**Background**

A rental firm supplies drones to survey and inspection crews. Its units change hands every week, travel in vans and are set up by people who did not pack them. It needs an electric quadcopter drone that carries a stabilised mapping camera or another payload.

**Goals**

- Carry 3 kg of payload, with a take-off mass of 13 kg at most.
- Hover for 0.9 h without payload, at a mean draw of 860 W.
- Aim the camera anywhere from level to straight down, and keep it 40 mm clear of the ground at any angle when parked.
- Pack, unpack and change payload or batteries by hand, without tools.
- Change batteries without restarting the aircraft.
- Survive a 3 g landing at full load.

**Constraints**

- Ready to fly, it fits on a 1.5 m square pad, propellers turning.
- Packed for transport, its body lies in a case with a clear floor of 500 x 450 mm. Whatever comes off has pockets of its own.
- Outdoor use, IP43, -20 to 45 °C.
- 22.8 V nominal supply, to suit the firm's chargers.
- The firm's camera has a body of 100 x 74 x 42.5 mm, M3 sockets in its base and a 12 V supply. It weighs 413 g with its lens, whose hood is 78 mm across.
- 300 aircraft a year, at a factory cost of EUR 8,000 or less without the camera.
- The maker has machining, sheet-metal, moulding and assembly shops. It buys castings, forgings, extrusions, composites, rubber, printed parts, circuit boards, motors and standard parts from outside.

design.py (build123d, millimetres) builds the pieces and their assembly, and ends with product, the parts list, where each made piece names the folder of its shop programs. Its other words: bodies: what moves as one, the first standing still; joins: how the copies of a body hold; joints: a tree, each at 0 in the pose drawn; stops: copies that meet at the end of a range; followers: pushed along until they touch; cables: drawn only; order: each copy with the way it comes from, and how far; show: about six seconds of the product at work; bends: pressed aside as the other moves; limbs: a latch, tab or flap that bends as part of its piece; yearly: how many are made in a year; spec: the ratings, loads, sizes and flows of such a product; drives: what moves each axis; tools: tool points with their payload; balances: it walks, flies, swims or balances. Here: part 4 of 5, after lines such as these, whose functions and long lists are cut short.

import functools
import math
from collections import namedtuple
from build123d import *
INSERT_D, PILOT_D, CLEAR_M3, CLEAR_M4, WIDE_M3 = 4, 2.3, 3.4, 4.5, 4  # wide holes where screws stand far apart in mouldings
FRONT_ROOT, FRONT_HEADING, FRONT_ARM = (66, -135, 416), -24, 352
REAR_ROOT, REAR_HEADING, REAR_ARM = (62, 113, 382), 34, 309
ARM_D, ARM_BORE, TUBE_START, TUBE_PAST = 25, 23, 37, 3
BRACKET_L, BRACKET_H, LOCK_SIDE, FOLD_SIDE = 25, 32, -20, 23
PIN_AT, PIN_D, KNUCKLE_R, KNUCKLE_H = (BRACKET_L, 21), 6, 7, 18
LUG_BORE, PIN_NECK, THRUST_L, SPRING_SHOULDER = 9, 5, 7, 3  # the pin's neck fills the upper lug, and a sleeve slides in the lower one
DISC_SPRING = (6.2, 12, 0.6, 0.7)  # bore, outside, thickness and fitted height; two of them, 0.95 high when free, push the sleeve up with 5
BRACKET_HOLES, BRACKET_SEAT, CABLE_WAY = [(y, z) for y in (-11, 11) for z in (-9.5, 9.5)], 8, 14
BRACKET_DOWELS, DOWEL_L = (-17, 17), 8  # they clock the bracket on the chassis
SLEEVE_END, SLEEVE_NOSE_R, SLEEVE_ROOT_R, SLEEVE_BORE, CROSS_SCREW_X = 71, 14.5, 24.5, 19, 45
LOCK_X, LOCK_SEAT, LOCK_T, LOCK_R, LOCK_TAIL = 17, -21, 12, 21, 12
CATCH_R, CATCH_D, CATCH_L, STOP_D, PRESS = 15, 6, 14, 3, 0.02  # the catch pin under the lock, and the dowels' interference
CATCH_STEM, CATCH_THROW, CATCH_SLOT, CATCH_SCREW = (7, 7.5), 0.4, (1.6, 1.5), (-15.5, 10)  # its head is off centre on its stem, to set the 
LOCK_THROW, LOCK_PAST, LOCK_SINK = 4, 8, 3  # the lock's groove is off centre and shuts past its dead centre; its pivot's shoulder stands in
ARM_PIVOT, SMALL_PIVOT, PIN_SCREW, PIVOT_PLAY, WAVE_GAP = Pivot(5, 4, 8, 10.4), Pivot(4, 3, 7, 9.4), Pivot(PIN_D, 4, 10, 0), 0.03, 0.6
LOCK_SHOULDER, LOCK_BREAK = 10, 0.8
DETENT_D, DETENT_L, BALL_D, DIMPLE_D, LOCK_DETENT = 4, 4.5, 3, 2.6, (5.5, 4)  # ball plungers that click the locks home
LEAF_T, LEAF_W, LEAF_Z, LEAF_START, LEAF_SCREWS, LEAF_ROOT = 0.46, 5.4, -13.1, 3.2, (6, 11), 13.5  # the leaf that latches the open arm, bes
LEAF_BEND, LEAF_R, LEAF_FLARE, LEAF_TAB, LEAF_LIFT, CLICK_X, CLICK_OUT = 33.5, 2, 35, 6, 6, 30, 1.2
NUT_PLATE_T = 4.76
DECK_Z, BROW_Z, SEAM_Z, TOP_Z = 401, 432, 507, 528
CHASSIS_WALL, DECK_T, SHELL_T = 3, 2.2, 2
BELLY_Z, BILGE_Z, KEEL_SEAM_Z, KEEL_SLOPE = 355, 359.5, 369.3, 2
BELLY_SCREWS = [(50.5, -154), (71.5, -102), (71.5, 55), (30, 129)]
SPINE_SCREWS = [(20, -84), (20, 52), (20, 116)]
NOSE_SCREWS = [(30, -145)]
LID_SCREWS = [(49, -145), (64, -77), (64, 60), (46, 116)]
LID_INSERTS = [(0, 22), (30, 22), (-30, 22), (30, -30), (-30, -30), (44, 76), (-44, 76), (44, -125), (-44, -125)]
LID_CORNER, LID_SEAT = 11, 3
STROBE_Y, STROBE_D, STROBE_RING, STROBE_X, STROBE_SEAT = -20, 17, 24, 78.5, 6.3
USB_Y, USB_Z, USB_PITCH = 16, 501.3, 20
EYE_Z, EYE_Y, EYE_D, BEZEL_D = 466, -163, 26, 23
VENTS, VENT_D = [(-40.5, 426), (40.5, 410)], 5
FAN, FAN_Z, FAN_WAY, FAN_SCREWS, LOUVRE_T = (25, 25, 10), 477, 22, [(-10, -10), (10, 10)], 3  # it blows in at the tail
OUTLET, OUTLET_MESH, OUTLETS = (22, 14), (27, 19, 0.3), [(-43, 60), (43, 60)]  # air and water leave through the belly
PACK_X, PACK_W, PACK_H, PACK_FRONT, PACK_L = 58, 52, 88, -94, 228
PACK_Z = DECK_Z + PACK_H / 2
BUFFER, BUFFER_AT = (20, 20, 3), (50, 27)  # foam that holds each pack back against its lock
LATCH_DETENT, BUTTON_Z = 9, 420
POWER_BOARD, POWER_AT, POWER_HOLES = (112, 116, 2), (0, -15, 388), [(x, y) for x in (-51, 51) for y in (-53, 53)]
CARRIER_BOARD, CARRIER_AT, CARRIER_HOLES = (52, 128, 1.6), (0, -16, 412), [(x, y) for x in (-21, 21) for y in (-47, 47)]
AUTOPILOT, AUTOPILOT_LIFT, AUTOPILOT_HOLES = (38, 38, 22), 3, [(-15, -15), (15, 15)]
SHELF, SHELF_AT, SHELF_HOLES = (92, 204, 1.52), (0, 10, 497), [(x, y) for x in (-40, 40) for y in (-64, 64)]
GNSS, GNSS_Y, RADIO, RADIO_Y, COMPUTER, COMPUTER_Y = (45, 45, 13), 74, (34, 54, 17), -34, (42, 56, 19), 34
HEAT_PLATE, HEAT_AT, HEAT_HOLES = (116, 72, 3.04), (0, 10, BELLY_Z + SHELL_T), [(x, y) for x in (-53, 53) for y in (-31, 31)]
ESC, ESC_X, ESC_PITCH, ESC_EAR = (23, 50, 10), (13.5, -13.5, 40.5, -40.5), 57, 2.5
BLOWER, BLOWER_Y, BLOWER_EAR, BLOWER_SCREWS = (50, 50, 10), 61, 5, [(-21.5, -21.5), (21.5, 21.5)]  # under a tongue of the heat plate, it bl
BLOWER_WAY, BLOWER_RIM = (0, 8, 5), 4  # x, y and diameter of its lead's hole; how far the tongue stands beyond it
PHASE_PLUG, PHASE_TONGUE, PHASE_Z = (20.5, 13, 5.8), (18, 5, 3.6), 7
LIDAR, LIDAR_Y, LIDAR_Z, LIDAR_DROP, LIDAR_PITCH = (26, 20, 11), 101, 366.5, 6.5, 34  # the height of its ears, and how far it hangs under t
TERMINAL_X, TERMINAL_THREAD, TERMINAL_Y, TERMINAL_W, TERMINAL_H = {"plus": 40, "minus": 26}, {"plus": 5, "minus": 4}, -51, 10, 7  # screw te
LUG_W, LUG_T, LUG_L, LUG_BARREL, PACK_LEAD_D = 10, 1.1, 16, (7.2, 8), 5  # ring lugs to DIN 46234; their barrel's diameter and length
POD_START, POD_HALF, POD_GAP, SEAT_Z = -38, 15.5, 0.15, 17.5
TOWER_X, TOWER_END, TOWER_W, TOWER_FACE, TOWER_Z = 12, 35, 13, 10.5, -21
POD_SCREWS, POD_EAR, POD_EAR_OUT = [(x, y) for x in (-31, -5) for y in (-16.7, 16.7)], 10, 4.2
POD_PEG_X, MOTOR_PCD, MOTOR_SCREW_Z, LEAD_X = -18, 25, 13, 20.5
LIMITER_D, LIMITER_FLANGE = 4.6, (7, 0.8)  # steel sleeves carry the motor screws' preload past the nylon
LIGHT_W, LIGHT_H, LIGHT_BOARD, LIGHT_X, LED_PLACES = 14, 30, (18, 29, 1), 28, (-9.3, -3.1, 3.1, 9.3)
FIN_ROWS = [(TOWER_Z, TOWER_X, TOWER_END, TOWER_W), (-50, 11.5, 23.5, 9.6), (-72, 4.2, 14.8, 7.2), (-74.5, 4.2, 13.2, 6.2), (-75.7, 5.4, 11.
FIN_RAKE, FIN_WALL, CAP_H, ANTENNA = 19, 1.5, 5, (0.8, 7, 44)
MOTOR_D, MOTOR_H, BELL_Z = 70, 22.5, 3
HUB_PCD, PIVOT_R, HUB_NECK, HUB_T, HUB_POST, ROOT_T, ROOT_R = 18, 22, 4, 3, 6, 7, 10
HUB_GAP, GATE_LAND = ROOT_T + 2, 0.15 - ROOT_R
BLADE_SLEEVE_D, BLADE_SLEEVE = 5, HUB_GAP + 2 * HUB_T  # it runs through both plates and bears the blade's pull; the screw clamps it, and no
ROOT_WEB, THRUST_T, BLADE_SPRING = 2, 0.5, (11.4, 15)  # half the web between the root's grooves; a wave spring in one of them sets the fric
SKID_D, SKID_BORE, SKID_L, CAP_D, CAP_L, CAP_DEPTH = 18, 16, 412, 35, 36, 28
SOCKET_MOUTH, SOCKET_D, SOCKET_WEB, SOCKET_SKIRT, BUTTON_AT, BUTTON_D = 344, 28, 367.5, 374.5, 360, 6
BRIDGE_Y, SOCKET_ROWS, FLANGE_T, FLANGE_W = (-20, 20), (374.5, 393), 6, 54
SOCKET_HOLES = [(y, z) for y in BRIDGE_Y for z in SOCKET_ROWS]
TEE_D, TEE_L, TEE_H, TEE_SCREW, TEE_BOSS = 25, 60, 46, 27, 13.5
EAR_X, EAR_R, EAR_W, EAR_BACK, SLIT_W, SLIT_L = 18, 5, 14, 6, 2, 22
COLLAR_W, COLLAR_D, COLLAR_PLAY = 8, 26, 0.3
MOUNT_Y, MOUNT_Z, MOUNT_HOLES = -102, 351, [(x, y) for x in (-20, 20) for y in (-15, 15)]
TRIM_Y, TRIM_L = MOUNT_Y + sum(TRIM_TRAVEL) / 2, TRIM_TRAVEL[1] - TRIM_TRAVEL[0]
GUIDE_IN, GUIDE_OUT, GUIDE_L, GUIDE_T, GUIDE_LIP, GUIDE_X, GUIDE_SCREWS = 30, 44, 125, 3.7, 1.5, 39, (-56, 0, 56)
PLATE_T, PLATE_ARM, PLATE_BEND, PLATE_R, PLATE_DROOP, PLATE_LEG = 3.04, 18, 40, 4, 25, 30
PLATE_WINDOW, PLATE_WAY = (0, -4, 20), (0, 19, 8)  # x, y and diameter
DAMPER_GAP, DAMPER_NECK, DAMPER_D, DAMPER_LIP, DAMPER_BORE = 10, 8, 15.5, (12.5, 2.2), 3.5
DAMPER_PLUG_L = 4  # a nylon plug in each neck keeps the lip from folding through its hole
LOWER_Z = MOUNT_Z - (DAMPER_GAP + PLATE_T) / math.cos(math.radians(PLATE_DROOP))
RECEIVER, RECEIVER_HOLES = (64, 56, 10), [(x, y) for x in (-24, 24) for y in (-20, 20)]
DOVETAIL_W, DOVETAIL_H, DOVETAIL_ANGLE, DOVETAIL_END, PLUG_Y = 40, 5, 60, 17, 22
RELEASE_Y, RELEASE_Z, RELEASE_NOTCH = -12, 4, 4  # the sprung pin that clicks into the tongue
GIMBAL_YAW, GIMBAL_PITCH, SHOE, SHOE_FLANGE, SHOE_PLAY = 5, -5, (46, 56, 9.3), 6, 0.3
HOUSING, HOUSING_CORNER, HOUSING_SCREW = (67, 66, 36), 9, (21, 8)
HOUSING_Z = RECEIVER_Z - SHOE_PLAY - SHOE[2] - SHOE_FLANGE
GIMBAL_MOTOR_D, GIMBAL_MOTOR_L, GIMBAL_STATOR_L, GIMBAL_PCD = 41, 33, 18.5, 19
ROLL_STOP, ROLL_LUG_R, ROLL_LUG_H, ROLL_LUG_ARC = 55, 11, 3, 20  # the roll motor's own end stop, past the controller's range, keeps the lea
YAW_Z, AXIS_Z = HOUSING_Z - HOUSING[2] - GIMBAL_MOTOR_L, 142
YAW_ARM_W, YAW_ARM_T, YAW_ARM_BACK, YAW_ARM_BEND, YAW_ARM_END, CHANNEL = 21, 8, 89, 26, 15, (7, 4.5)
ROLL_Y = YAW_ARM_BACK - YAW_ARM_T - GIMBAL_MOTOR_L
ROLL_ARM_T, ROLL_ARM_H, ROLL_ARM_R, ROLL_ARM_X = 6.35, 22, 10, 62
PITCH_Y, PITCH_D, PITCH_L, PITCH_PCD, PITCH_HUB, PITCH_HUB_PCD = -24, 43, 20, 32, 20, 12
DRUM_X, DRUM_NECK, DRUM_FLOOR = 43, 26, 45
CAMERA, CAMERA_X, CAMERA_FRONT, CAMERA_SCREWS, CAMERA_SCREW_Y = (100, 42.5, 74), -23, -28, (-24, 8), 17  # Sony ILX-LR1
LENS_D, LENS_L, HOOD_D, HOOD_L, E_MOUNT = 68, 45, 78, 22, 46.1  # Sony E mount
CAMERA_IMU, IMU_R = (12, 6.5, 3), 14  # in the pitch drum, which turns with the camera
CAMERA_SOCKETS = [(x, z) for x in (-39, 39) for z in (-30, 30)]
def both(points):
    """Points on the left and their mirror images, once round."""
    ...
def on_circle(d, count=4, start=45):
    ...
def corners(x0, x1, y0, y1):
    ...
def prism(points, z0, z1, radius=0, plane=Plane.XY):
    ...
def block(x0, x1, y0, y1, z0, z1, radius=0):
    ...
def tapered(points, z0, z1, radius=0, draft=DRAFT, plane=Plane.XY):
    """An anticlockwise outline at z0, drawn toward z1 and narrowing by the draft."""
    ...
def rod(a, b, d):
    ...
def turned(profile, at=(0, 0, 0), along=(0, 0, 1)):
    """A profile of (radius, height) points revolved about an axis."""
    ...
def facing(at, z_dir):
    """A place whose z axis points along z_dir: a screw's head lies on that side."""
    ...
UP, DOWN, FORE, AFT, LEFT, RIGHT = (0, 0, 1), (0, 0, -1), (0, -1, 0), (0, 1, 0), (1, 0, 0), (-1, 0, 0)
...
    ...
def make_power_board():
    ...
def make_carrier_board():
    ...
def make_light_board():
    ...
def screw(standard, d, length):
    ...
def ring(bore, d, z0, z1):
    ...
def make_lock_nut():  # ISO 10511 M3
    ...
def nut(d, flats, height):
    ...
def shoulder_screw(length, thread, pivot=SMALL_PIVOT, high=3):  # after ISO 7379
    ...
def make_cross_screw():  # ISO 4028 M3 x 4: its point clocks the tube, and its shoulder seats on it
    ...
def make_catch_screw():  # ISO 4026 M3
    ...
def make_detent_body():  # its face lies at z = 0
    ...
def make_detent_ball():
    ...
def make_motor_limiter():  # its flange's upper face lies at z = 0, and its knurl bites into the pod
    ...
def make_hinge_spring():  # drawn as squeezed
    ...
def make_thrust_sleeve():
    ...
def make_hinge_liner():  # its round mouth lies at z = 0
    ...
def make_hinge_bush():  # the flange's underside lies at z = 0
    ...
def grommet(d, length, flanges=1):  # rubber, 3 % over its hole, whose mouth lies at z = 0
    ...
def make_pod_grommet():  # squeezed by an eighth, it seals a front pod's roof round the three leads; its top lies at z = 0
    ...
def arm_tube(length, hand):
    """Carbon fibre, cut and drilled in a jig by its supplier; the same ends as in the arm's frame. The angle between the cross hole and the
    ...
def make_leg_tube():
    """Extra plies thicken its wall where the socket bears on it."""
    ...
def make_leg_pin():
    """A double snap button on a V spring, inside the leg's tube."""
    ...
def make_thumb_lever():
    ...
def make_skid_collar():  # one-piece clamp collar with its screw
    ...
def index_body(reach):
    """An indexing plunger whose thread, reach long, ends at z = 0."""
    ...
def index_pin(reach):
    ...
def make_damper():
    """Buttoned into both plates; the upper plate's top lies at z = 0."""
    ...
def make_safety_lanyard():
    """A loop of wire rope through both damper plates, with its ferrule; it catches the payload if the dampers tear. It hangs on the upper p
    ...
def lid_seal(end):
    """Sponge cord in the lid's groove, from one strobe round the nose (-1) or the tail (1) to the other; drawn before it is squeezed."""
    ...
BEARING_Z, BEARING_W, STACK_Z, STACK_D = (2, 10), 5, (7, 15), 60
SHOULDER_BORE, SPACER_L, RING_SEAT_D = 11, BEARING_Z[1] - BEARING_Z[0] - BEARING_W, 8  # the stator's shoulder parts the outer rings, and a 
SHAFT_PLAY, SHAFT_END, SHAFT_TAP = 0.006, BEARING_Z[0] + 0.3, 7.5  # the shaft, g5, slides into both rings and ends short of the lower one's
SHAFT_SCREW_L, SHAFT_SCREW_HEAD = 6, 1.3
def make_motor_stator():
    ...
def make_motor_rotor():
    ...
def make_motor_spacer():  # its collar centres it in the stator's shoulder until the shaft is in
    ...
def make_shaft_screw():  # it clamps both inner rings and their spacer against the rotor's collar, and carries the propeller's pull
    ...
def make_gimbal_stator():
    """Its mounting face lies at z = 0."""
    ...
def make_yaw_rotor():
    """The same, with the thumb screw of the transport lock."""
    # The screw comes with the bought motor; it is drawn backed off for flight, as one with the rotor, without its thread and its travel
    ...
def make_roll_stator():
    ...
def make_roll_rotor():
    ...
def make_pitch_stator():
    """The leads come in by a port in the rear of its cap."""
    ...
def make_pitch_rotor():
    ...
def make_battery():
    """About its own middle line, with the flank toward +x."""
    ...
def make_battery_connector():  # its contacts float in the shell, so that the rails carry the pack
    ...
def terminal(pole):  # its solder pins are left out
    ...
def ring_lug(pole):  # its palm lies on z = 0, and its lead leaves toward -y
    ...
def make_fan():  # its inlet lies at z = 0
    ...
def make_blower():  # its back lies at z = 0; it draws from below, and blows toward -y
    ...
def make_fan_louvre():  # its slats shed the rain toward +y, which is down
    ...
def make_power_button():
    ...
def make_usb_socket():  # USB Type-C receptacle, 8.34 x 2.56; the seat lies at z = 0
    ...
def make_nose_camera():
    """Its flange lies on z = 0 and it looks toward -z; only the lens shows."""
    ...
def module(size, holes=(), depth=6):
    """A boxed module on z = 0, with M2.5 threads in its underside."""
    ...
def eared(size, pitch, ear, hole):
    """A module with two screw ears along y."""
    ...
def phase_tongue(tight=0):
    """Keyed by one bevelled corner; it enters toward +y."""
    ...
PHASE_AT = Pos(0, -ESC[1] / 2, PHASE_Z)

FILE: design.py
def make_speed_controller():  # with the socket for its motor's phases
    with BuildPart() as controller:
        add(eared(ESC, ESC_PITCH, ESC_EAR, 2.9))
        add(PHASE_AT * phase_tongue(), mode=Mode.SUBTRACT)
    return controller.part


def make_phase_plug():
    with BuildPart() as plug:
        add([phase_tongue(2 * PRESS), prism(centred(PHASE_PLUG[::2]), 0, PHASE_PLUG[1], 1.5, FRONT)])
    return plug.part


def make_lidar():  # it looks toward -z
    with BuildPart() as lidar:
        add([eared((LIDAR[1], LIDAR[0], LIDAR[2] - LIDAR_DROP), LIDAR_PITCH, 2, 3.1), prism(centred(LIDAR[1::-1]), -LIDAR_DROP, 0, 3), prism(centred((13.4, 21.4)), -9.5, 0, 3.8)])
        add([rod((0, y, -9.5), (0, y, -8.5), 8.5) for y in (-5, 5)], mode=Mode.SUBTRACT)
    return lidar.part


def make_autopilot():  # on its 80-pin connector
    with BuildPart() as autopilot:
        add([Pos(0, 0, AUTOPILOT_LIFT) * module(AUTOPILOT), *(rod((x, y, 0), (x, y, AUTOPILOT_LIFT), 5) for x, y in AUTOPILOT_HOLES)])
        add([rod((x, y, 0), (x, y, 6), 2.5) for x, y in AUTOPILOT_HOLES], mode=Mode.SUBTRACT)
    return autopilot.part


def make_payload_socket():
    with BuildPart() as socket:
        add(block(-14, 14, DOVETAIL_END, 2 * PLUG_Y - DOVETAIL_END, 0.2, DOVETAIL_H, 1))
        add([rod((x, y, 0), (x, y, DOVETAIL_H), 2.5) for x, y in SOCKET_SCREWS], mode=Mode.SUBTRACT)
    return socket.part


def make_camera():
    """Sony ILX-LR1: its front lies at y = 0, with four M3 sockets; two more in its base."""
    x, z = CAMERA[0] / 2, CAMERA[2] / 2
    with BuildPart() as camera:
        add(prism(corners(-x, x, -z, z), -CAMERA[1], 0, 5, FRONT))
        fillet(camera.faces().filter_by(Axis.Y).edges(), 2)
        add([rod((0, 0, 0), (0, -2, 0), 62), tapered(corners(-48, -34.5, -21, 16), 0, 4, 6, 40, FRONT), *(block(x - 1, x + 2, 33, 40, h - 4, h + 4, 1) for h in (-29, 14, 26))])
        add(turned([(0, -2), (E_MOUNT / 2, -2), (E_MOUNT / 2, 0), (E_MOUNT / 2 + 2, 0), (E_MOUNT / 2 + 2, 1.5), (E_MOUNT / 2, 1.5), (E_MOUNT / 2, 12), (0, 12)], along=AFT), mode=Mode.SUBTRACT)
        add([turned([(0, -1), (3.4, -1), (2.6, 0.8), (1.5, 0.8), (1.5, 5), (0, 5)], (a, 0, b), AFT) for a, b in CAMERA_SOCKETS], mode=Mode.SUBTRACT)
        add([rod((a - CAMERA_X, CAMERA_SCREW_Y, -z), (a - CAMERA_X, CAMERA_SCREW_Y, 6.5 - z), 3) for a in CAMERA_SCREWS], mode=Mode.SUBTRACT)
    return camera.part


def make_camera_lens():
    """Sony E mount at z = 0, with its petal hood."""
    r, hood = LENS_D / 2, HOOD_D / 2
    with BuildPart() as lens:
        add(turned([(0, 0), (31, 0), (31, 4), (r - 1, 7), (r - 1, 15), (r - 1.5, 15), (r - 1.5, 16), (r, 16), (r, 23), (r - 0.6, 23), (r - 0.6, 25), (r, 25), (r, LENS_L - 7), (r + 2, LENS_L - 6),
                    (r + 2.4, LENS_L), (hood, LENS_L + HOOD_L), (hood - 1.6, LENS_L + HOOD_L), (r + 0.6, LENS_L + 1), (r - 1.5, LENS_L + 1), (r - 1.5, LENS_L - 1.5), (r - 4, LENS_L - 1.5),
                    (r - 4, LENS_L - 3), (23, LENS_L - 3.5), (23, LENS_L - 5), (18, LENS_L - 7), (9, LENS_L - 4, 30), (0, LENS_L - 4)]))
        add(rod((0, 0, 0), (0, 0, -3.4), E_MOUNT - 0.1))
        add([Rot(0, 0, turn) * block(20, E_MOUNT / 2 + 0.9, -6, 6, -3.4, -2) for turn in (0, 120, 240)])  # the bayonet's lugs
        for turn in (38, 142):
            add(Rot(0, 0, turn) * prism([(0, LENS_L + 2, 9), (19, LENS_L + HOOD_L + 1), (-19, LENS_L + HOOD_L + 1)], -50, 50, plane=SIDE), mode=Mode.SUBTRACT)
        add(block(-50, 50, -22, 22, LENS_L + HOOD_L - 8, 99), mode=Mode.SUBTRACT)
    return lens.part


# ---------------------------------------------------------------- places of the small parts

MOUNT_AT, LOWER_AT = Pos(0, MOUNT_Y, MOUNT_Z), Pos(0, MOUNT_Y, LOWER_Z)
PACKS = [Pos(PACK_X, 0, PACK_Z), Pos(-PACK_X, 0, PACK_Z) * Rot(0, 180, 0)]
POWER_PLACE = Pos(*POWER_AT) * Rot(0, 180, 0)
TERMINALS = {pole: [POWER_PLACE * Pos(-side * x, TERMINAL_Y, POWER_BOARD[2]) for side in (1, -1)] for pole, x in TERMINAL_X.items()}
LUGS = {pole: [place * Pos(0, 0, TERMINAL_H) for place in places] for pole, places in TERMINALS.items()}

ESCS = [Pos(x, HEAT_AT[1], HEAT_AT[2] + HEAT_PLATE[2]) * Rot(0, 0, turn) for x, turn in zip(ESC_X, (0, 0, 180, 180))]
LIDAR_AT = Pos(0, LIDAR_Y, LIDAR_Z) * Rot(0, 0, 90)
SHELF_TOP = Pos(*SHELF_AT) * Pos(0, 0, SHELF[2])
AUTOPILOT_AT = Pos(*CARRIER_AT) * Pos(0, 0, CARRIER_BOARD[2])
RADIO_AT, COMPUTER_AT = (Pos(*SHELF_AT) * Pos(0, y, 0) * OVER for y in (RADIO_Y, COMPUTER_Y))
RADIO_HOLES, COMPUTER_HOLES = ([(x, middle - y) for x, y in MODULE_SCREWS[name]] for name, middle in (("radio", RADIO_Y), ("computer", COMPUTER_Y)))
GNSS_HOLES = [(x, y - GNSS_Y) for x, y in MODULE_SCREWS["gnss"][2:]]
EYE_AT = Pos(0, EYE_SEAT_Y, EYE_Z) * Rot(-90, 0, 0)
BEZEL_AT = facing((0, EYE_Y, EYE_Z), FORE)
LIGHTS = [pod * Plane((LIGHT_X, 0, 0), x_dir=AFT, z_dir=LEFT).location for pod in PODS]
FIN_LEAN = math.degrees(math.atan((FIN_ROWS[0][2] - FIN_ROWS[1][2]) / (FIN_ROWS[0][0] - FIN_ROWS[1][0])))
ANTENNAS = [pod * Pos(TOWER_END - 0.35 - FIN_WALL, 0, TOWER_Z) * Rot(0, FIN_LEAN, 0) * Pos(0, 0, -ANTENNA[2] / 2 - 2) for pod in PODS[:2]]
SKID_ENDS = [tee * Rot(-90 * side, 0, 0) for tee in TEES for side in (1, -1)]
SOCKET_LEVERS = [leg * Pos(EAR_X, EAR_W / 2, SOCKET_EAR) * Rot(-90, 0, 0) * Rot(0, 0, turn) for leg, turn in zip(LEGS, (110, 113))]
TEE_LEVERS = [tee * Pos(EAR_X, -EAR_W / 2, TEE_EAR) * Rot(90, 0, 0) * Rot(0, 0, turn) for tee, turn in zip(TEES, (177, 176))]
LEVERS = SOCKET_LEVERS + TEE_LEVERS
YAW_AT = HOUSING_AT * Pos(0, 0, -HOUSING[2]) * OVER
YAW_ROTOR_AT = GIMBAL * Pos(0, 0, HOUSING_Z - HOUSING[2]) * OVER
CONTROLLER_AT = HOUSING_AT * Pos(0, 0, CONTROLLER_Z) * Rot(0, 0, 90)
DETENTS = [*(lock * Pos(*LOCK_DETENT) * OVER for lock in LOCKS), *(latch * Pos(LATCH_DETENT, 0, 0) for latch in LATCHES)]
BLADE_CLAMP = HUB_GAP / 2 + HUB_T
DAMPERS = [MOUNT_AT * end for end in arm_ends(PLATE_LEG)]
DRUM_AT = TILT * Rot(0, 90, 0)
BUTTON_PLACE = SPINE_TAIL * Pos(0, 0, BUTTON_Z) * Rot(-90, 0, 0)
GUIDES = [Pos(0, TRIM_Y, BELLY_Z - GUIDE_T) * flank for flank in FLANKS]
INDEX_AT, RELEASE_AT = MOUNT_AT * Pos(GUIDE_X, 0, 0), RECEIVER_AT * facing((RELEASE_X, RELEASE_Y, RELEASE_Z), RIGHT)


def heads(holes, place=Pos(0, 0, 0), lift=0):
    """Places for screws in these holes, each with its head at the mouth."""
    return [place * facing(h.at, -Vector(h.along)) * Pos(0, 0, lift) for h in holes]


if __name__ == "__main__":
    cap3x8, button3x8, cap25x6, tapping = screw("ISO4762", 3, 8), screw("ISO7380", 3, 8), screw("ISO7380", 2.5, 6), screw("TAPPING", 2.9, 9.5)
    insert, short_insert, dowel3 = ring(3, INSERT_D, -6, 0), ring(3, INSERT_D, -4, 0), rod((0, 0, 0), (0, 0, DOWEL_L), STOP_D)
    washer3 = ring(3.2, 7, 0, 0.5)
    copies = lambda shape, places: [place * shape for place in places]
    assembly = Compound(children=[
        # Body
        make_chassis(),  # Chassis-1
        make_belly(),  # Belly-1
        make_upper_body(),  # Upper body-1
        make_nose(),  # Nose-1
        make_lid(),  # Lid-1
        *copies(insert, [*(Pos(x, y, keel_z(y) + 0.2) * OVER for x, y in both(BELLY_SCREWS)), *(Pos(x, y, DECK_Z) for x, y in both(SPINE_SCREWS)), *(Pos(x, y, BROW_Z) for x, y in both(NOSE_SCREWS))]),  # Chassis insert
        *copies(insert, [Pos(x, y, SEAM_Z) for x, y in both(LID_SCREWS[1:])]),  # Tray insert
        *copies(short_insert, [Pos(x, y, SEAM_Z - 0.1) for x, y in both(LID_SCREWS[:1])]),  # Nose insert
        *copies(short_insert, [Pos(x, y, TOP_Z) for x, y in LID_INSERTS]),  # Accessory insert
        *copies(insert, [Pos(x, y, BELLY_Z) * OVER for x, y in GUIDE_HOLES]),  # Belly insert
        *copies(cap3x8, [Pos(x, y, keel_z(y) - 2.5) * OVER for x, y in both(BELLY_SCREWS)]),  # Belly screw, thread lock
        *copies(cap3x8, [*(Pos(x, y, DECK_Z + SHELL_T) for x, y in both(SPINE_SCREWS)), *(Pos(x, y, BROW_Z + 2.9) for x, y in both(NOSE_SCREWS))]),  # Shell screw, nylon patch
        *copies(button3x8, [Pos(x, y, SEAM_Z + LID_SEAT) for x, y in both(LID_SCREWS)]),  # Lid screw, nylon patch
        lid_seal(-1),  # Front lid seal-1
        lid_seal(1),  # Rear lid seal-1
        *copies(rod((0, 0, 0), (0, 0, -1.6), VENT_D - 0.04), heads(VENT_HOLES, lift=-1.3)),  # Vent plug
        *copies(prism(centred(SLOT_SEAL), 0, SLOT_SEAL[2]), [Pos(side * SLOT_SEAL[0] / 2, sum(SLOT_ENDS) / 2, BELLY_Z + SHELL_T) for side in (1, -1)]),  # Slot seal
        *copies(prism(centred(OUTLET_MESH), 0, OUTLET_MESH[2], 4), [Pos(x, y, BELLY_Z + SHELL_T) for x, y in OUTLETS]),  # Outlet mesh
        FAN_AT * Pos(0, 0, -SHELL_T) * make_fan(),  # Fan-1
        FAN_AT * make_fan_louvre(),  # Fan louvre-1
        *copies(screw("ISO7380", 2.5, 12), [FAN_AT * Pos(x, y, LOUVRE_T) for x, y in FAN_SCREWS]),  # Fan screw, nylon patch
        *copies(make_strobe_dome(), STROBES),  # Strobe dome
        *copies(turned([(0, STROBE_BACK - 1), (STROBE_D / 2 + 1.5, STROBE_BACK - 1), (STROBE_D / 2 + 1.5, STROBE_BACK), (4, STROBE_BACK), (4, -2), (2.5, 1, 2), (0, 1)]), STROBES),  # Strobe LED
        BEZEL_AT * make_camera_bezel(),  # Camera bezel-1
        BEZEL_AT * rod((0, 0, -1), (0, 0, 0.5), 18),  # Camera window-1
        EYE_AT * make_nose_camera(),  # Nose camera-1
        USB_SIDE.location * Pos(0, 0, -3) * make_usb_socket(),  # USB socket-1
        *copies(cap25x6, [USB_SIDE.location * Pos(x, 0, 0) for x in (-USB_PITCH / 2, USB_PITCH / 2)]),  # USB screw
        BUTTON_PLACE * make_power_button(),  # Power button-1
        BUTTON_PLACE * nut(7, 10, 1.8),  # Button nut-1
        # Batteries and their locks
        *copies(make_battery(), PACKS),  # Battery
        *copies(make_battery_connector(), CONNECTORS),  # Battery connector
        *copies(button3x8, [c * Pos(x, y, -SHELL_T) * OVER for c in CONNECTORS for x, y in CONNECTOR_SCREWS]),  # Connector screw, nylon patch
        *copies(prism(centred(BUFFER), 0, BUFFER[2]), [BULKHEAD * Pos(side * BUFFER_AT[0], 0, BUFFER_AT[1]) * Rot(-90, 0, 0) for side in (1, -1)]),  # Pack buffer
        LATCH_PLATE * make_battery_lock_plate(),  # Battery lock plate-1
        LATCH_PLATE * Pos(0, 0, -SHELL_T) * OVER * make_lock_nut_plate(),  # Lock nut plate-1
        *copies(screw("ISO10642", 3, 12), heads(LATCH_PLATE_SINKS, LATCH_PLATE)),  # Lock plate screw, nylon patch
        *copies(make_battery_lock(), LATCHES),  # Battery lock
        # Electronics
        POWER_PLACE * make_power_board(),  # Power board-1
        *copies(terminal("plus"), TERMINALS["plus"]),  # Plus terminal
        *copies(terminal("minus"), TERMINALS["minus"]),  # Minus terminal
        *copies(make_terminal_guard(), [place * Pos(side * GUARD_PITCH / 2, 0, 0) for place, side in zip(TERMINALS["plus"], (1, -1))]),  # Terminal guard
        *copies(ring_lug("plus"), LUGS["plus"]),  # Plus lug
        *copies(ring_lug("minus"), LUGS["minus"]),  # Minus lug
        *copies(ring(5.3, 10, 0, 0.5), [lug * Pos(0, 0, LUG_T) for lug in LUGS["plus"]]),  # Plus washer
        *copies(ring(4.3, 9, 0, 0.5), [lug * Pos(0, 0, LUG_T) for lug in LUGS["minus"]]),  # Minus washer
        *copies(screw("ISO7380", 5, 8), [lug * Pos(0, 0, LUG_T + 0.5) for lug in LUGS["plus"]]),  # Plus screw
        *copies(screw("ISO7380", 4, 8), [lug * Pos(0, 0, LUG_T + 0.5) for lug in LUGS["minus"]]),  # Minus screw
        Pos(*CARRIER_AT) * make_carrier_board(),  # Carrier board-1
        AUTOPILOT_AT * make_autopilot(),  # Autopilot-1
        Pos(*HEAT_AT) * make_heat_plate(),  # Heat plate-1
        Pos(*HEAT_AT) * make_heat_sink(),  # Heat sink-1
        BLOWER_AT * make_blower(),  # Blower-1
        *copies(screw("ISO7380", 2.5, 8), [BLOWER_AT * Pos(x, y, -BLOWER_EAR) * OVER for x, y in BLOWER_SCREWS]),  # Blower screw, thread lock
        BLOWER_AT * Pos(*BLOWER_WAY[:2], HEAT_PLATE[2]) * grommet(BLOWER_WAY[2], HEAT_PLATE[2]),  # Blower grommet-1
        *copies(make_speed_controller(), ESCS),  # Speed controller
        *copies(make_phase_plug(), [esc * PHASE_AT for esc in ESCS]),  # Phase plug
        LIDAR_AT * make_lidar(),  # Lidar-1
        Pos(*SHELF_AT) * make_avionics_shelf(),  # Avionics shelf-1
        *copies(module(GNSS, GNSS_HOLES), [SHELF_TOP * Pos(0, y, 0) for y in (-GNSS_Y, GNSS_Y)]),  # GNSS receiver
        RADIO_AT * module(RADIO, RADIO_HOLES),  # Radio-1
        COMPUTER_AT * module(COMPUTER, COMPUTER_HOLES),  # Computer-1
        *copies(tapping, [*(POWER_PLACE * Pos(x, y, POWER_BOARD[2]) for x, y in POWER_HOLES), *(AUTOPILOT_AT * Pos(x, y, 0) for x, y in CARRIER_HOLES)]),  # Board screw
        *copies(tapping, [*(EYE_AT * Pos(x, 0, 2) for x in (-EYE_SCREW_X, EYE_SCREW_X)), *(LIDAR_AT * Pos(0, y, 2) for y in (-LIDAR_PITCH / 2, LIDAR_PITCH / 2)), *(CONTROLLER_AT * Pos(0, y, 2) for y in (-CONTROLLER_PITCH / 2, CONTROLLER_PITCH / 2))]),  # Sensor screw
        *copies(short_insert, [Pos(*SHELF_AT) * Pos(x, y, 0) for x, y in SHELF_HOLES]),  # Shelf insert
        *copies(screw("ISO7380", 3, 6), [SHELF_TOP * Pos(x, y, 0) for x, y in SHELF_HOLES]),  # Shelf screw, nylon patch
        *copies(cap25x6, [*(Pos(*SHELF_AT) * Pos(x, y, 0) * OVER for x, y in MODULE_SCREWS["gnss"]), *(SHELF_TOP * Pos(x, y, 0) for x, y in MODULE_SCREWS["radio"] + MODULE_SCREWS["computer"]), *(Pos(*CARRIER_AT) * Pos(x, y, 0) * OVER for x, y in AUTOPILOT_HOLES)]),  # Module screw, nylon patch
        *copies(screw("ISO7380", 2.5, 5), [esc * Pos(0, y, ESC_EAR) for esc in ESCS for y in (-ESC_PITCH / 2, ESC_PITCH / 2)]),  # Controller screw, thread lock
        *copies(screw("ISO7380", 3, 5), [Pos(x, y + HEAT_AT[1], BELLY_Z) * OVER for x, y in HEAT_HOLES]),  # Heat plate screw, thread lock
        *copies(grommet(SHELF_WAY, SHELF[2], 2), [SHELF_TOP * Pos(x, 0, 0) for x in SHELF_WAY_X]),  # Shelf grommet
        # Hinges and locks
        *copies(make_hinge_nut_plate(), [arm * Plane((-CHASSIS_WALL, 0, 0), x_dir=AFT, z_dir=RIGHT).location for arm in ARMS]),  # Hinge nut plate
        *copies(make_hinge_bracket(), HINGES),  # Hinge bracket
        *copies(screw("ISO4762", 4, 16), [arm * facing((BRACKET_SEAT, y, z), LEFT) for arm in ARMS for y, z in BRACKET_HOLES]),  # Bracket screw, thread lock
        *copies(grommet(CABLE_WAY, BRACKET_WAY[1] + CHASSIS_WALL + NUT_PLATE_T + 1), [arm * facing((BRACKET_WAY[1], 0, 0), LEFT) for arm in ARMS]),  # Hinge grommet
        *copies(dowel3, [*(hinge * facing(LOCK_STOP, FORE) * Pos(0, 0, -4.5) for hinge in HINGES), *(LATCH_PLATE * Pos(x, y, 0) for x, y in LATCH_PINS)]),  # Stop pin
        *copies(dowel3, [arm * facing((-CHASSIS_WALL, y, 0), LEFT) for arm in ARMS for y in BRACKET_DOWELS]),  # Bracket dowel
        *copies(make_root_sleeve(), HINGES),  # Root sleeve
        *copies(make_hinge_liner(), [arm * facing((BRACKET_L, 0, 0), side) * Pos(0, 0, -0.2) for arm in ARMS for side in (LEFT, RIGHT)]),  # Hinge liner
        *copies(make_hinge_bush(), [pin * flip * Pos(0, 0, KNUCKLE_H / 2) for pin in PINS for flip in (Pos(0, 0, 0), OVER)]),  # Hinge bush
        *copies(make_thrust_sleeve(), [pin * Pos(0, 0, THRUST_Z) for pin in PINS]),  # Thrust sleeve
        *copies(make_hinge_spring(), [pin * Pos(0, 0, THRUST_Z - DISC_SPRING[3]) * flip for pin in PINS for flip in (Pos(0, 0, 0), OVER)]),  # Hinge spring
        *copies(make_hinge_pin(), [pin * Pos(0, 0, BRACKET_H / 2) for pin in PINS]),  # Hinge pin
        *copies(shoulder_screw(SPRING_SHOULDER, 6, PIN_SCREW, 2), [pin * Pos(0, 0, THRUST_Z - 2 * DISC_SPRING[3]) * OVER for pin in PINS]),  # Pin screw, thread lock
        *copies(make_catch_pin(), [hinge * Plane((CATCH_X, CATCH_TOP + CATCH_L, CATCH_THROW), x_dir=DOWN, z_dir=FORE).location for hinge in HINGES]),  # Catch pin
        *copies(make_catch_screw(), [hinge * Pos(CATCH_X, CATCH_SCREW[0], CATCH_THROW + CATCH_PROFILE[2][0] + CATCH_SCREW[1]) for hinge in HINGES]),  # Catch screw, thread lock
        *copies(dowel3, [hinge * facing((CLICK_X, LOCK_SEAT - CLICK_OUT, LEAF_Z), AFT) for hinge in HINGES]),  # Click pin
        *copies(make_arm_latch(), LEAVES),  # Arm latch
        *copies(screw("ISO7380", 2.5, 4), [leaf * Pos(x, 0, LEAF_T) for leaf in LEAVES for x in LEAF_SCREWS]),  # Leaf screw, thread lock
        *copies(make_arm_lock(), LOCKS),  # Arm lock
        *copies(shoulder_screw(LOCK_SHOULDER, 5, ARM_PIVOT), [lock * Pos(0, 0, LOCK_SHOULDER - LOCK_SINK) for lock in LOCKS]),  # Arm lock pivot, thread lock
        *copies(ring(5.3, 10, 0, 0.5), [lock * Pos(0, 0, LOCK_SHOULDER - LOCK_SINK - WAVE_GAP) for lock in LOCKS]),  # Arm lock washer
        *copies(shoulder_screw(LOCK_SHOULDER, 4.5), [latch * Pos(0, 0, LOCK_SHOULDER) for latch in LATCHES]),  # Lock pivot, thread lock
        *copies(ring(4.3, 9, 0, 0.5), [*(latch * Pos(0, 0, LOCK_SHOULDER - WAVE_GAP) for latch in LATCHES), CAM_PLACE * OVER * Pos(0, 0, 5 - WAVE_GAP)]),  # Wave washer
        *copies(make_detent_body(), DETENTS),  # Detent body
        *copies(make_detent_ball(), DETENTS),  # Detent ball
        # Arms and pods
        TUBE_PLACES[0] * arm_tube(FRONT_ARM, HANDS[0]),  # Front left arm tube-1
        TUBE_PLACES[1] * arm_tube(FRONT_ARM, HANDS[1]),  # Front right arm tube-1
        TUBE_PLACES[2] * arm_tube(REAR_ARM, HANDS[2]),  # Rear left arm tube-1
        TUBE_PLACES[3] * arm_tube(REAR_ARM, HANDS[3]),  # Rear right arm tube-1
        *copies(make_cross_screw(), [arm * flip * Pos(CROSS_SCREW_X, 0, ARM_D / 2 + 3) for arm in ARMS for flip in (Pos(0, 0, 0), OVER)]),  # Cross screw, thread lock
        *copies(make_motor_pod(), PODS),  # Motor pod
        *copies(make_pod_clamp(), PODS),  # Pod clamp
        *copies(insert, [pod * Pos(x, y, POD_GAP) * OVER for pod in PODS for x, y in POD_SCREWS]),  # Pod insert
        *copies(screw("ISO4762", 3, 16), [pod * Pos(x, y, -POD_EAR) * OVER for pod in PODS for x, y in POD_SCREWS]),  # Pod screw, thread lock
        *copies(make_pod_grommet(), [pod * Pos(LEAD_X, 0, SEAT_Z) for pod in PODS[:2]]),  # Pod grommet
        *copies(make_antenna_fin(), PODS[:2]),  # Antenna fin
        *copies(block(-ANTENNA[0], 0, -ANTENNA[1] / 2, ANTENNA[1] / 2, -ANTENNA[2] / 2, ANTENNA[2] / 2), ANTENNAS),  # Antenna
        *copies(make_pod_cap(), PODS[2:]),  # Pod cap
        *copies(make_light_board(), LIGHTS),  # Light board
        *copies(make_light_lens(), [light * Pos(0, 0, LIGHT_BOARD[2]) for light in LIGHTS]),  # Light lens
        # Motors and propellers
        *copies(make_motor_stator(), MOTORS),  # Motor stator
        *copies(make_motor_rotor(), ROTORS),  # Motor rotor
        *copies(ring(8.6, 13, 0, BEARING_W), [motor * Pos(0, 0, z) for motor in MOTORS for z in BEARING_Z]),  # Motor bearing outer
        *copies(ring(SHAFT_D, 8.2, 0, BEARING_W), [motor * Pos(0, 0, z) for motor in MOTORS for z in BEARING_Z]),  # Motor bearing inner
        *copies(make_motor_spacer(), [motor * Pos(0, 0, BEARING_Z[0] + BEARING_W) for motor in MOTORS]),  # Motor spacer
        *copies(make_shaft_screw(), [rotor * Pos(0, 0, BEARING_Z[0]) * OVER for rotor in ROTORS]),  # Shaft screw, thread lock
        *copies(make_motor_limiter(), [pod * Pos(x, y, MOTOR_SCREW_Z) for pod in PODS for x, y in on_circle(MOTOR_PCD)]),  # Motor limiter
        *copies(screw("ISO7380", 3, 10), [pod * Pos(x, y, MOTOR_SCREW_Z - LIMITER_FLANGE[1]) * OVER for pod in PODS for x, y in on_circle(MOTOR_PCD)]),  # Motor screw, thread lock
        *copies(make_propeller_hub(), HUBS),  # Propeller hub
        *copies(make_hub_plate(), [hub * Pos(0, 0, HUB_NECK + HUB_T + HUB_GAP) for hub in HUBS]),  # Hub plate
        *copies(screw("ISO7380", 3, 22), [hub * Pos(x, y, HUB_NECK + 2 * HUB_T + HUB_GAP - HUB_SINK[1]) for hub in HUBS for x, y in HUB_SCREWS]),  # Hub screw, thread lock
        *copies(make_blade_cw(), BLADES[:2] + BLADES[6:]),  # Blade CW
        *copies(make_blade_ccw(), BLADES[2:6]),  # Blade CCW

        *copies(ring(3.2, BLADE_SLEEVE_D - 0.02, -BLADE_CLAMP, BLADE_SLEEVE - BLADE_CLAMP), PIVOTS),  # Blade sleeve
        *copies(ring(5.3, 10, 0, 1), [pivot * Pos(0, 0, -HUB_GAP / 2) for pivot in PIVOTS]),  # Blade washer
        *copies(ring(*BLADE_SPRING, 0, HUB_GAP / 2 - THRUST_T - ROOT_WEB), [pivot * Pos(0, 0, ROOT_WEB) for pivot in PIVOTS]),  # Blade spring
        *copies(ring(BLADE_SLEEVE_D + 0.1, BLADE_SPRING[1], 0, THRUST_T), [pivot * Pos(0, 0, HUB_GAP / 2 - THRUST_T) for pivot in PIVOTS]),  # Thrust washer
        *copies(washer3, [pivot * flip * Pos(0, 0, BLADE_CLAMP) for pivot in PIVOTS for flip in (OVER, Pos(0, 0, 0))]),  # Sleeve washer
        *copies(screw("ISO4762", 3, 22), [pivot * OVER * Pos(0, 0, BLADE_CLAMP + 0.5) for pivot in PIVOTS]),  # Blade screw
        *copies(make_lock_nut(), [pivot * Pos(0, 0, BLADE_CLAMP + 0.5) for pivot in PIVOTS]),  # Blade nut
        # Landing gear
        *copies(make_leg_socket(), FLANKS),  # Leg socket
        *copies(make_leg_bridge(), [Pos(0, y, 0) for y in BRIDGE_Y]),  # Leg bridge
        *copies(washer3, [flank * FLANK_WALL * facing((FLANGE_T, y, z), LEFT) for flank in FLANKS for y, z in SOCKET_HOLES]),  # Socket washer
        *copies(screw("ISO7380", 3, 16), [flank * FLANK_WALL * facing((FLANGE_T + 0.5, y, z), LEFT) for flank in FLANKS for y, z in SOCKET_HOLES]),  # Socket screw, thread lock
        *copies(make_leg_tube(), LEGS),  # Leg tube
        *copies(make_leg_pin(), [leg * Pos(0, 0, BUTTON_AT) for leg in LEGS]),  # Leg pin
        *copies(make_skid_tee(), TEES),  # Skid tee
        *copies(make_thumb_lever(), LEVERS),  # Thumb lever
        *copies(ring(4, 5.08, -6, 0) + ring(4, 7.5, 0, 0.8), [lever * Pos(0, 0, -EAR_W) * OVER for lever in LEVERS]),  # Clamp insert
        *copies(screw("ISO7380", 3, 30), [tee * facing((0, -TEE_BOSS, TEE_SCREW), FORE) for tee in TEES]),  # Tee screw, thread lock
        *copies(nut(3, 5.5, 2.4), [tee * facing((0, TEE_BOSS, TEE_SCREW), AFT) for tee in TEES]),  # Tee nut
        *copies(turned(corners(SKID_BORE / 2, SKID_D / 2, -SKID_L / 2, SKID_L / 2), along=AFT), TEES),  # Skid tube
        *copies(make_skid_collar(), [end * Pos(0, 0, TEE_L / 2 + COLLAR_PLAY) * Rot(0, 0, turn) for end, turn in zip(SKID_ENDS, (180, 0, 180, 0))]),  # Skid collar
        *copies(make_skid_cap(), [end * Pos(0, 0, SKID_L / 2 - CAP_DEPTH) for end in SKID_ENDS]),  # Skid cap
        # Payload mount
        *copies(make_payload_rail(), GUIDES),  # Payload rail
        *copies(screw("ISO10642", 3, 10), [place for guide in GUIDES for place in heads(GUIDE_BORES, guide)]),  # Rail screw, thread lock
        *copies(make_rail_slider(), [MOUNT_AT * flank for flank in FLANKS]),  # Rail slider
        *copies(screw("ISO7380", 3, 6), [MOUNT_AT * Pos(x, y, -PLATE_T) * OVER for x, y in MOUNT_HOLES]),  # Slider screw, thread lock
        INDEX_AT * index_body(PLATE_T),  # Latch body-1
        INDEX_AT * index_pin(PLATE_T),  # Latch pin-1
        MOUNT_AT * make_upper_damper_plate(),  # Upper damper plate-1
        LOWER_AT * make_lower_damper_plate(),  # Lower damper plate-1
        *copies(grommet(PLATE_WAY[2], PLATE_T), [plate * Pos(*PLATE_WAY[:2]) for plate in (MOUNT_AT, LOWER_AT)]),  # Mount grommet
        *copies(make_damper(), DAMPERS),  # Damper
        *copies(rod((0, 0, 0), (0, 0, -DAMPER_PLUG_L), DAMPER_BORE + 0.1), [damper * end * Pos(0, 0, DAMPER_LIP[1]) for end in (Pos(0, 0, 0), Pos(0, 0, -2 * PLATE_T - DAMPER_GAP) * OVER) for damper in DAMPERS]),  # Damper plug
        MOUNT_AT * make_safety_lanyard(),  # Safety lanyard-1
        *copies(button3x8, [LOWER_AT * Pos(x, y, 0) for x, y in RECEIVER_HOLES]),  # Mount screw, thread lock
        RECEIVER_AT * make_dovetail_receiver(),  # Dovetail receiver-1
        RECEIVER_AT * make_payload_socket(),  # Payload socket-1
        *copies(cap25x6, [RECEIVER_AT * Pos(x, y, RECEIVER[2] - SOCKET_SINK[1]) for x, y in SOCKET_SCREWS]),  # Payload socket screw
        RELEASE_AT * index_body(RELEASE_REACH),  # Release body-1
        RELEASE_AT * index_pin(RELEASE_REACH),  # Release pin-1
        CAM_PLACE * make_payload_lever(),  # Payload lever-1
        CAM_PLACE * OVER * Pos(0, 0, 5) * shoulder_screw(5, 4),  # Lever pivot, thread lock-1
        # Gimbal
        HOUSING_AT * make_payload_shoe(),  # Payload shoe-1
        HOUSING_AT * block(-PLUG[0] / 2 + 3.6, PLUG[0] / 2 - 3.6, DOVETAIL_END - PLUG[1], DOVETAIL_END, SHOE_TOP, SHOE_TOP + 4.7),  # Payload plug-1
        HOUSING_AT * make_gimbal_housing(),  # Gimbal housing-1
        CONTROLLER_AT * eared((CONTROLLER[1], CONTROLLER[0], CONTROLLER[2]), CONTROLLER_PITCH, 2, 3.1),  # Gimbal controller-1
        *copies(screw("ISO7380", 2.5, 8), [*heads(HOUSING_HOLES, HOUSING_AT, -0.1), *(YAW_AT * Pos(x, y, -HOUSING_FLOOR) * OVER for x, y in on_circle(GIMBAL_PCD))]),  # Housing screw, thread lock
        YAW_AT * make_gimbal_stator(),  # Yaw stator-1
        YAW_ROTOR_AT * make_yaw_rotor(),  # Yaw rotor-1
        GIMBAL * make_yaw_arm(),  # Yaw arm-1
        GIMBAL * Pos(0, 0, YAW_Z) * grommet(YAW_WAY, YAW_ARM_T - CHANNEL[1], 0),  # Gimbal grommet-1
        GIMBAL * FRONT.offset(-YAW_INNER).location * make_yaw_arm_cover(),  # Yaw arm cover-1
        *copies(screw("ISO7045", 2, 5), [GIMBAL * facing((x, YAW_INNER - COVER_T, z), FORE) for x, z in COVER_SCREWS]),  # Cover screw
        ROLL_AT * make_roll_stator(),  # Roll stator-1
        ROLL_AT * make_roll_rotor(),  # Roll rotor-1
        GIMBAL * Pos(0, 0, AXIS_Z) * make_roll_arm(),  # Roll arm-1
        *copies(screw("ISO7380", 2.5, 12), [*(GIMBAL * Pos(x, y, YAW_Z - YAW_ARM_T) * OVER for x, y in on_circle(GIMBAL_PCD)), *heads(YAW_ARM_HOLES[5:9], GIMBAL), *heads(ROLL_ARM_HOLES[:4], GIMBAL * Pos(0, 0, AXIS_Z))]),  # Gimbal screw, thread lock
        GIMBAL * facing((0, ROLL_Y - ROLL_ARM_T, AXIS_Z), FORE) * grommet(ROLL_WAY, ROLL_ARM_T - 0.3),  # Roll grommet-1
        PITCH_AT * make_pitch_stator(),  # Pitch stator-1
        PITCH_AT * Rot(0, 0, GIMBAL_PITCH) * make_pitch_rotor(),  # Pitch rotor-1
        *copies(screw("ISO10642", 2.5, 10), heads(ROLL_ARM_HOLES[4:], GIMBAL * Pos(0, 0, AXIS_Z))),  # Pitch motor screw, thread lock
        DRUM_AT * make_pitch_drum(),  # Pitch drum-1
        DRUM_AT * Pos(0, IMU_R, DRUM_FLOOR) * prism(centred(CAMERA_IMU), 0, CAMERA_IMU[2], 1),  # Camera IMU-1
        TILT * make_camera_cradle(),  # Camera cradle-1
        *copies(screw("ISO10642", 3, 20), heads(CRADLE_HOLES, TILT)),  # Cradle screw, thread lock
        CAMERA_AT * make_camera(),  # Camera-1
        CAMERA_AT * Pos(0, -2, 0) * Rot(90, 0, 0) * make_camera_lens(),  # Camera lens-1
        *copies(screw("ISO7380", 3, 10), [TILT * Pos(x, y, CRADLE_Z) * OVER for x, y in CRADLE_SLOTS]),  # Camera screw, thread lock
    ])


# ---------------------------------------------------------------- the product

# What keeps the screws from shaking loose; liquid thread lock would crack the white shells
LOCKED = {**dict.fromkeys(("Bracket screw", "Pin screw", "Lock pivot", "Lever pivot", "Pod screw", "Motor screw", "Hub screw", "Socket screw", "Tee screw", "Belly screw", "Heat plate screw", "Controller screw",
                           "Rail screw", "Slider screw", "Mount screw", "Housing screw", "Gimbal screw", "Pitch motor screw", "Cradle screw", "Camera screw",
                           "Arm lock pivot", "Leaf screw", "Cross screw", "Catch screw", "Blower screw", "Shaft screw"), ", thread lock"),
          **dict.fromkeys(("Shell screw", "Lid screw", "Connector screw", "Lock plate screw", "Shelf screw", "Module screw", "Fan screw"), ", nylon patch")}


def named(piece, *numbers):
    return [f"{piece}{LOCKED.get(piece, '')}-{n}" for n in numbers]


def span(piece, first, last):
    return named(piece, *range(first, last + 1))


def share(piece, k, each):
    """The copies that belong to the k-th arm, leg or rotor."""
    return span(piece, k * each + 1, (k + 1) * each)


def made(name, material, finish, **more):
    return {name: {"folder": name.lower().replace(" ", "_"), "material": material, "finish": finish, **more}}


def bought(name, what, finish=None, material=None, grams=None, threads=(), **more):
    return {name + LOCKED.get(name, ""): {"bought": what, **{k: v for k, v in (("finish", finish), ("material", material), ("grams", grams), ("threads", list(threads))) if v}, **more}}


def thread(d, start, end, male=False):
    return {"male": male, "d": d, "pitch": {2.5: 0.45, 3: 0.5, 4: 0.7, 5: 0.8, 6: 0.75, 7: 0.75}[d], "from": list(start), "to": list(end)}


def sockets(d, points, z0, z1):
    return [thread(d, (x, y, z0), (x, y, z1)) for x, y in points]


def put(names, side=None, travel=20, **more):
    return {"put": [names] if isinstance(names, str) else list(names), **({"from": list(side), "travel": travel} if side else {}), **more}


def group(name, *steps):
    return {"group": name, "steps": list(steps)}


NYLON, ALLOY, HARD_ALLOY, SHEET, SHELL = "PA6-GF30", "aluminium 6061-T6", "aluminium 7075-T6", "aluminium 5052-H32", "ASA"
EXTRUDED, SPRING_STRIP, PIN_STEEL, INSULATOR = "aluminium 6063-T6", "stainless spring steel 301", "stainless steel 303", "PBT-GF30 V0"
BLACK, WHITE, ANODISED, CARBON = "#2b292c plastic", "#eef0f0 plastic", "#29292b anodised", "#242526 plastic"
BLACK_STEEL, BLACK_STAINLESS = "#232325 zinc flake", "#232325 stainless steel"
MOTOR = "brushless outrunner motor 7008, 240 KV, 22.8 V 950 W, sensorless"
PLUNGER, STILL_CAMERA = "spring indexing plunger M6 x 0.75, 3 mm pin", "full-frame camera ILX-LR1 with 24 mm lens and hood, 12 V 4 W"
RELEASE, DETENT = "spring indexing plunger M6 x 0.75 x 12, 3 mm pin", "press-fit spring ball plunger 4 mm, 3 to 7 N"
YAW_MOTOR = "gimbal motor 41 mm, 12 V 8 W, with magnetic encoder and 24-way slip ring"
ROLL_MOTOR, PITCH_MOTOR = f"gimbal motor 41 mm, 12 V 8 W, hollow shaft, with magnetic encoder and end stops at {ROLL_STOP} deg each way", "gimbal motor 43 mm, 12 V 8 W, hollow shaft, with magnetic encoder"

PIECES = [
    *(made(name, NYLON, BLACK) for name in ("Chassis", "Belly", "Motor pod", "Pod clamp", "Antenna fin", "Pod cap", "Leg socket", "Skid tee", "Gimbal housing")),
    *(made(name, NYLON, CARBON) for name in ("Blade CW", "Blade CCW")),
    *(made(name, SHELL, WHITE) for name in ("Upper body", "Nose", "Lid")),
    *(made(name, "PC", "clear") for name in ("Strobe dome", "Light lens")),
    *(made(name, ALLOY, ANODISED) for name in ("Hinge bracket", "Root sleeve", "Battery lock", "Battery lock plate", "Propeller hub", "Hub plate", "Dovetail receiver", "Payload shoe", "Yaw arm", "Pitch drum", "Payload rail", "Rail slider")),
    *(made(name, SHEET, ANODISED) for name in ("Upper damper plate", "Lower damper plate", "Roll arm", "Camera cradle", "Yaw arm cover", "Heat plate", "Avionics shelf")),
    *(made(name, ALLOY, "aluminium") for name in ("Hinge nut plate", "Lock nut plate", "Camera bezel")),
    made("Arm lock", HARD_ALLOY, ANODISED), made("Leg bridge", HARD_ALLOY, "aluminium"), made("Heat sink", EXTRUDED, ANODISED), made("Arm latch", SPRING_STRIP, "blackened steel", flexible=True),
    *(made(name, "FR4", "green") for name in ("Power board", "Carrier board")), made("Light board", "FR4", "white"),
    made("Payload lever", ALLOY, "#b3182b anodised"), made("Skid cap", "rubber EPDM", "black rubber"), made("Terminal guard", INSULATOR, BLACK),
    *(made(name, PIN_STEEL, "stainless steel") for name in ("Hinge pin", "Catch pin")),
    # Fasteners
    *(bought(name, "INSERT M3x6") for name in ("Chassis insert", "Tray insert", "Belly insert", "Pod insert")),
    *(bought(name, "INSERT M3x4") for name in ("Nose insert", "Accessory insert", "Shelf insert")),
    bought("Clamp insert", "flanged heat-set insert M4 x 6", "brass", "brass C360", 0.6, [thread(4, (0, 0, 0.8), (0, 0, -6))]),
    *(bought(name, what, BLACK_STEEL) for name, what in (
        ("Belly screw", "ISO4762 M3x8"), ("Pod screw", "ISO4762 M3x16"), ("Fan screw", "ISO7380 M2.5x12"), ("Hub screw", "ISO7380 M3x22"), ("Mount screw", "ISO7380 M3x8"), ("Heat plate screw", "ISO7380 M3x5"),
        ("Housing screw", "ISO7380 M2.5x8"), ("Gimbal screw", "ISO7380 M2.5x12"), ("Camera screw", "ISO7380 M3x10"), ("Pitch motor screw", "ISO10642 M2.5x10"), ("Cradle screw", "ISO10642 M3x20"),
        ("Rail screw", "ISO10642 M3x10"), ("Slider screw", "ISO7380 M3x6"))),
    *(bought(name, what, "stainless steel") for name, what in (
        ("Shell screw", "ISO4762 M3x8"), ("Lid screw", "ISO7380 M3x8"), ("Connector screw", "ISO7380 M3x8"), ("Lock plate screw", "ISO10642 M3x12"), ("Bracket screw", "ISO4762 M4x16"),
        ("Motor screw", "ISO7380 M3x10"), ("Socket screw", "ISO7380 M3x16"), ("Tee screw", "ISO7380 M3x30"), ("Blade screw", "ISO4762 M3x22"), ("Cover screw", "ISO7045 M2x5"),
        ("USB screw", "ISO7380 M2.5x6"), ("Module screw", "ISO7380 M2.5x6"), ("Controller screw", "ISO7380 M2.5x5"), ("Payload socket screw", "ISO7380 M2.5x6"),
        ("Board screw", "TAPPING 2.9x9.5"), ("Sensor screw", "TAPPING 2.9x9.5"), ("Shelf screw", "ISO7380 M3x6"), ("Blade nut", "ISO10511 M3"), ("Tee nut", "ISO4032 M3"),
        ("Wave washer", "DIN137 M4"), ("Arm lock washer", "DIN137 M5"), ("Sleeve washer", "ISO7089 M3"), ("Socket washer", "ISO7089 M3"),
        ("Stop pin", "ISO2338 3x8"), ("Click pin", "ISO2338 3x8"), ("Bracket dowel", "ISO2338 3x8"), ("Blower screw", "ISO7380 M2.5x8"))),
    bought("Leaf screw", "ISO7380 M2.5x4", BLACK_STAINLESS, "stainless steel 316"),  # A4, black oxide: no less noble than the stainless leaf under its head
    bought("Catch screw", f"ISO4026 M3x{CATCH_SCREW[1]}", BLACK_STEEL),
    bought("Pin screw", "low-head shoulder screw 6 x 3, M4", "stainless steel", "stainless steel 304", 2.3, [thread(4, (0, 0, -SPRING_SHOULDER), (0, 0, -SPRING_SHOULDER - 6), True)]),
    bought("Cross screw", "set screw with short dog point, ISO 4028 M3 x 4", "stainless steel", "stainless steel 304", 0.15, [thread(3, (0, 0, 0), (0, 0, -3), True)]),
    bought("Motor limiter", "flanged, knurled compression limiter M3 x 4.5", "stainless steel", "stainless steel 304", 0.5),
    bought("Hinge spring", "disc spring 12 x 6.2 x 0.6, 0.95 high, 550 N at 0.7", "stainless steel", SPRING_STRIP, 0.4), bought("Thrust sleeve", "ground spacer sleeve 6 x 9 x 7", "stainless steel", "stainless steel 303", 2),
    bought("Hinge liner", "open cable bushing for a 19 mm bore", "black plastic", "PA6", 1.1),
    bought("Arm lock pivot", "shoulder screw 5 x 10, M4", "stainless steel", "stainless steel 304", 3, [thread(4, (0, 0, -10), (0, 0, -15), True)]),
    bought("Detent body", DETENT, "stainless steel", "stainless steel 303", 0.2), bought("Detent ball", DETENT, "stainless steel", "stainless steel 420", 0.1),
    bought("Blade washer", "NYLON M5", "black plastic"), bought("Blade sleeve", f"spacer sleeve 3.2 x 5 x {BLADE_SLEEVE:g}", "stainless steel", "stainless steel 304", 1.3),
    bought("Blade spring", "crest-to-crest wave spring 15 x 11.4, 3.8 high when free, 35 N at 2", "stainless steel", SPRING_STRIP, 0.3), bought("Thrust washer", "shim ring 5 x 15 x 0.5", "stainless steel", "stainless steel 304", 0.6),
    bought("Lock pivot", "shoulder screw 4 x 10, M3", "stainless steel", "stainless steel 304", 2, [thread(3, (0, 0, -10), (0, 0, -14.5), True)]),
    bought("Lever pivot", "shoulder screw 4 x 5, M3", "stainless steel", "stainless steel 304", 1.5, [thread(3, (0, 0, -5), (0, 0, -9), True)]),
    bought("Hinge bush", "flanged polymer plain bearing 6 x 8 x 6, fibre-filled outdoor grade, 50 MPa", "grey plastic", "PBT-GF30", 0.3),  # its flange bears the disc springs' load for good
    bought("Thumb lever", "clamping thumb screw M4 x 14", "stainless steel", "stainless steel 303", 9, [thread(4, (0, 0, 0), (0, 0, -EAR_W), True)]),
    bought("Skid collar", "one-piece clamp collar 18 mm", ANODISED, ALLOY, 6), bought("Leg pin", "double snap button clip for 22 mm tube", "blackened steel", SPRING_STRIP, 4, flexible=True),
    bought("Latch body", PLUNGER, "stainless steel", "stainless steel 303", 2.5, [thread(6, (0, 0, 0), (0, 0, -PLATE_T), True)]), bought("Latch pin", PLUNGER, "stainless steel", "stainless steel 303", 2),
    bought("Release body", RELEASE, "stainless steel", "stainless steel 303", 4, [thread(6, (0, 0, 0), (0, 0, -RELEASE_REACH), True)]), bought("Release pin", RELEASE, "stainless steel", "stainless steel 303", 2.5),
    bought("Damper", "silicone damper ball 15 mm, 70 Shore A, 30 N, 8 N/mm", "#d81b4a rubber", "silicone", 2.4), bought("Damper plug", "anti-drop pin for damper balls", "black plastic", "PA6", 0.05),
    *(bought(f"{name} grommet", f"rubber cable grommet for a {d:g} mm hole", "black rubber", "rubber EPDM", 0.3)
      for name, d in (("Shelf", SHELF_WAY), ("Hinge", CABLE_WAY), ("Mount", PLATE_WAY[2]), ("Gimbal", YAW_WAY), ("Roll", ROLL_WAY), ("Blower", BLOWER_WAY[2]))),
    bought("Pod grommet", "three-hole cable seal for a 9 mm hole and 3.2 mm leads", "black rubber", "rubber EPDM", 0.2),
    bought("Safety lanyard", "stainless wire rope loop 1 mm with ferrule, 500 N", "stainless steel", "stainless steel 316", 0.5),
    *(bought(f"{end} lid seal", "closed-cell EPDM foam cord 1.6 mm", "black foam", "foam", 0.4) for end in ("Front", "Rear")),
    bought("Slot seal", "self-adhesive EPDM strip 9 x 1", "black rubber", "rubber EPDM", 1), bought("Vent plug", "membrane vent in a nylon ring 5 x 1.6", "black plastic", "PA6", 0.1),
    bought("Outlet mesh", "self-adhesive air outlet mesh 27 x 19, 0.3 mm openings", "black plastic", "PET", 0.1), bought("Fan louvre", "rain louvre with filter mesh for a 25 mm fan", "black plastic", "PA6", 1.5),
    bought("Pack buffer", "self-adhesive EPDM foam pad 20 x 20 x 3", "black foam", "foam", 0.3),
    # Carbon tubes
    *(bought(f"Front {side} arm tube", f"carbon fibre tube 25 x 23 x 318, drilled for the {side} arm", CARBON, "carbon fibre", 37) for side in ("left", "right")),
    *(bought(f"Rear {side} arm tube", f"carbon fibre tube 25 x 23 x 275, drilled for the {side} arm", CARBON, "carbon fibre", 32) for side in ("left", "right")),
    bought("Leg tube", "roll-wrapped carbon fibre tube 22 x 20 x 370, its top built up to a 17 mm bore", CARBON, "carbon fibre", 49), bought("Skid tube", "carbon fibre tube 18 x 16 x 412", CARBON, "carbon fibre", 34),
    # Drives
    # The stator is a wound stack of insulated laminations on an aluminium base; the aluminium bell has a steel flux ring and a steel shaft. Each is drawn as one piece
    bought("Motor stator", MOTOR, "copper", "electrical steel M270-35A", 112, sockets(3, on_circle(MOTOR_PCD), 0, 6.5)),
    bought("Motor rotor", MOTOR, ANODISED, ALLOY, 82, sockets(3, HUB_SCREWS, MOTOR_H, MOTOR_H - 6.2) + sockets(3, [(0, 0)], SHAFT_END, SHAFT_END + SHAFT_TAP)),
    bought("Motor bearing outer", "BEARING 686"), bought("Motor bearing inner", "BEARING 686"),
    bought("Motor spacer", f"self-centring bearing spacer 6 x 8 x {SPACER_L:g}, ground to match the stator's shoulder", "stainless steel", "stainless steel 303", 1),
    bought("Shaft screw", f"low-head socket screw M3 x {SHAFT_SCREW_L:g}, head 8 x {SHAFT_SCREW_HEAD:g}", "stainless steel", "stainless steel 304", 0.8, [thread(3, (0, 0, 0), (0, 0, -SHAFT_SCREW_L), True)]),
    bought("Speed controller", "brushless speed controller 22.8 V 60 A", "#303238 anodised", ALLOY, 28),
    bought("Phase plug", "keyed motor plug, 3 poles 60 A, with snap-in contacts", "yellow plastic", "PA6", 3),
    bought("Blower", "radial blower 50 x 50 x 10, 24 V 2.5 W, 1.8 l/s, IP68", "black plastic", "PBT-GF30", 18),
    bought("Fan", "axial fan 25 x 25 x 10, 5 V 1 W, 1.6 l/s, IP55", "black plastic", "PBT-GF30", 8, sockets(2.5, FAN_SCREWS, 0, -FAN[2])),
    *(bought(name, what, ANODISED, ALLOY, 42, sockets(2.5, on_circle(GIMBAL_PCD), 0, 7)) for name, what in (("Yaw stator", YAW_MOTOR), ("Roll stator", ROLL_MOTOR))),
    *(bought(name, what, ANODISED, ALLOY, 28, sockets(2.5, on_circle(GIMBAL_PCD), GIMBAL_MOTOR_L, GIMBAL_MOTOR_L - 6.5)) for name, what in (("Yaw rotor", YAW_MOTOR), ("Roll rotor", ROLL_MOTOR))),
    bought("Pitch stator", PITCH_MOTOR, ANODISED, ALLOY, 46, sockets(2.5, on_circle(PITCH_PCD), 0, 6)),
    bought("Pitch rotor", PITCH_MOTOR, ANODISED, ALLOY, 22, sockets(3, PITCH_SCREWS, DRUM_FLOOR - ROLL_ARM_X, DRUM_FLOOR - ROLL_ARM_X + 11)),
    # Supply, modules and sensors
    bought("Battery", "smart semi-solid lithium battery pack 22.8 V 22 Ah, 120 A peak, with protection board and thermistor", WHITE, "PC-ABS", 2080),
    bought("Battery connector", "blind-mate battery plug with floating contacts, 2 poles 120 A and 4 data pins", "black plastic", "PBT-GF30 V0", 16, sockets(3, CONNECTOR_SCREWS, 0, 8)),
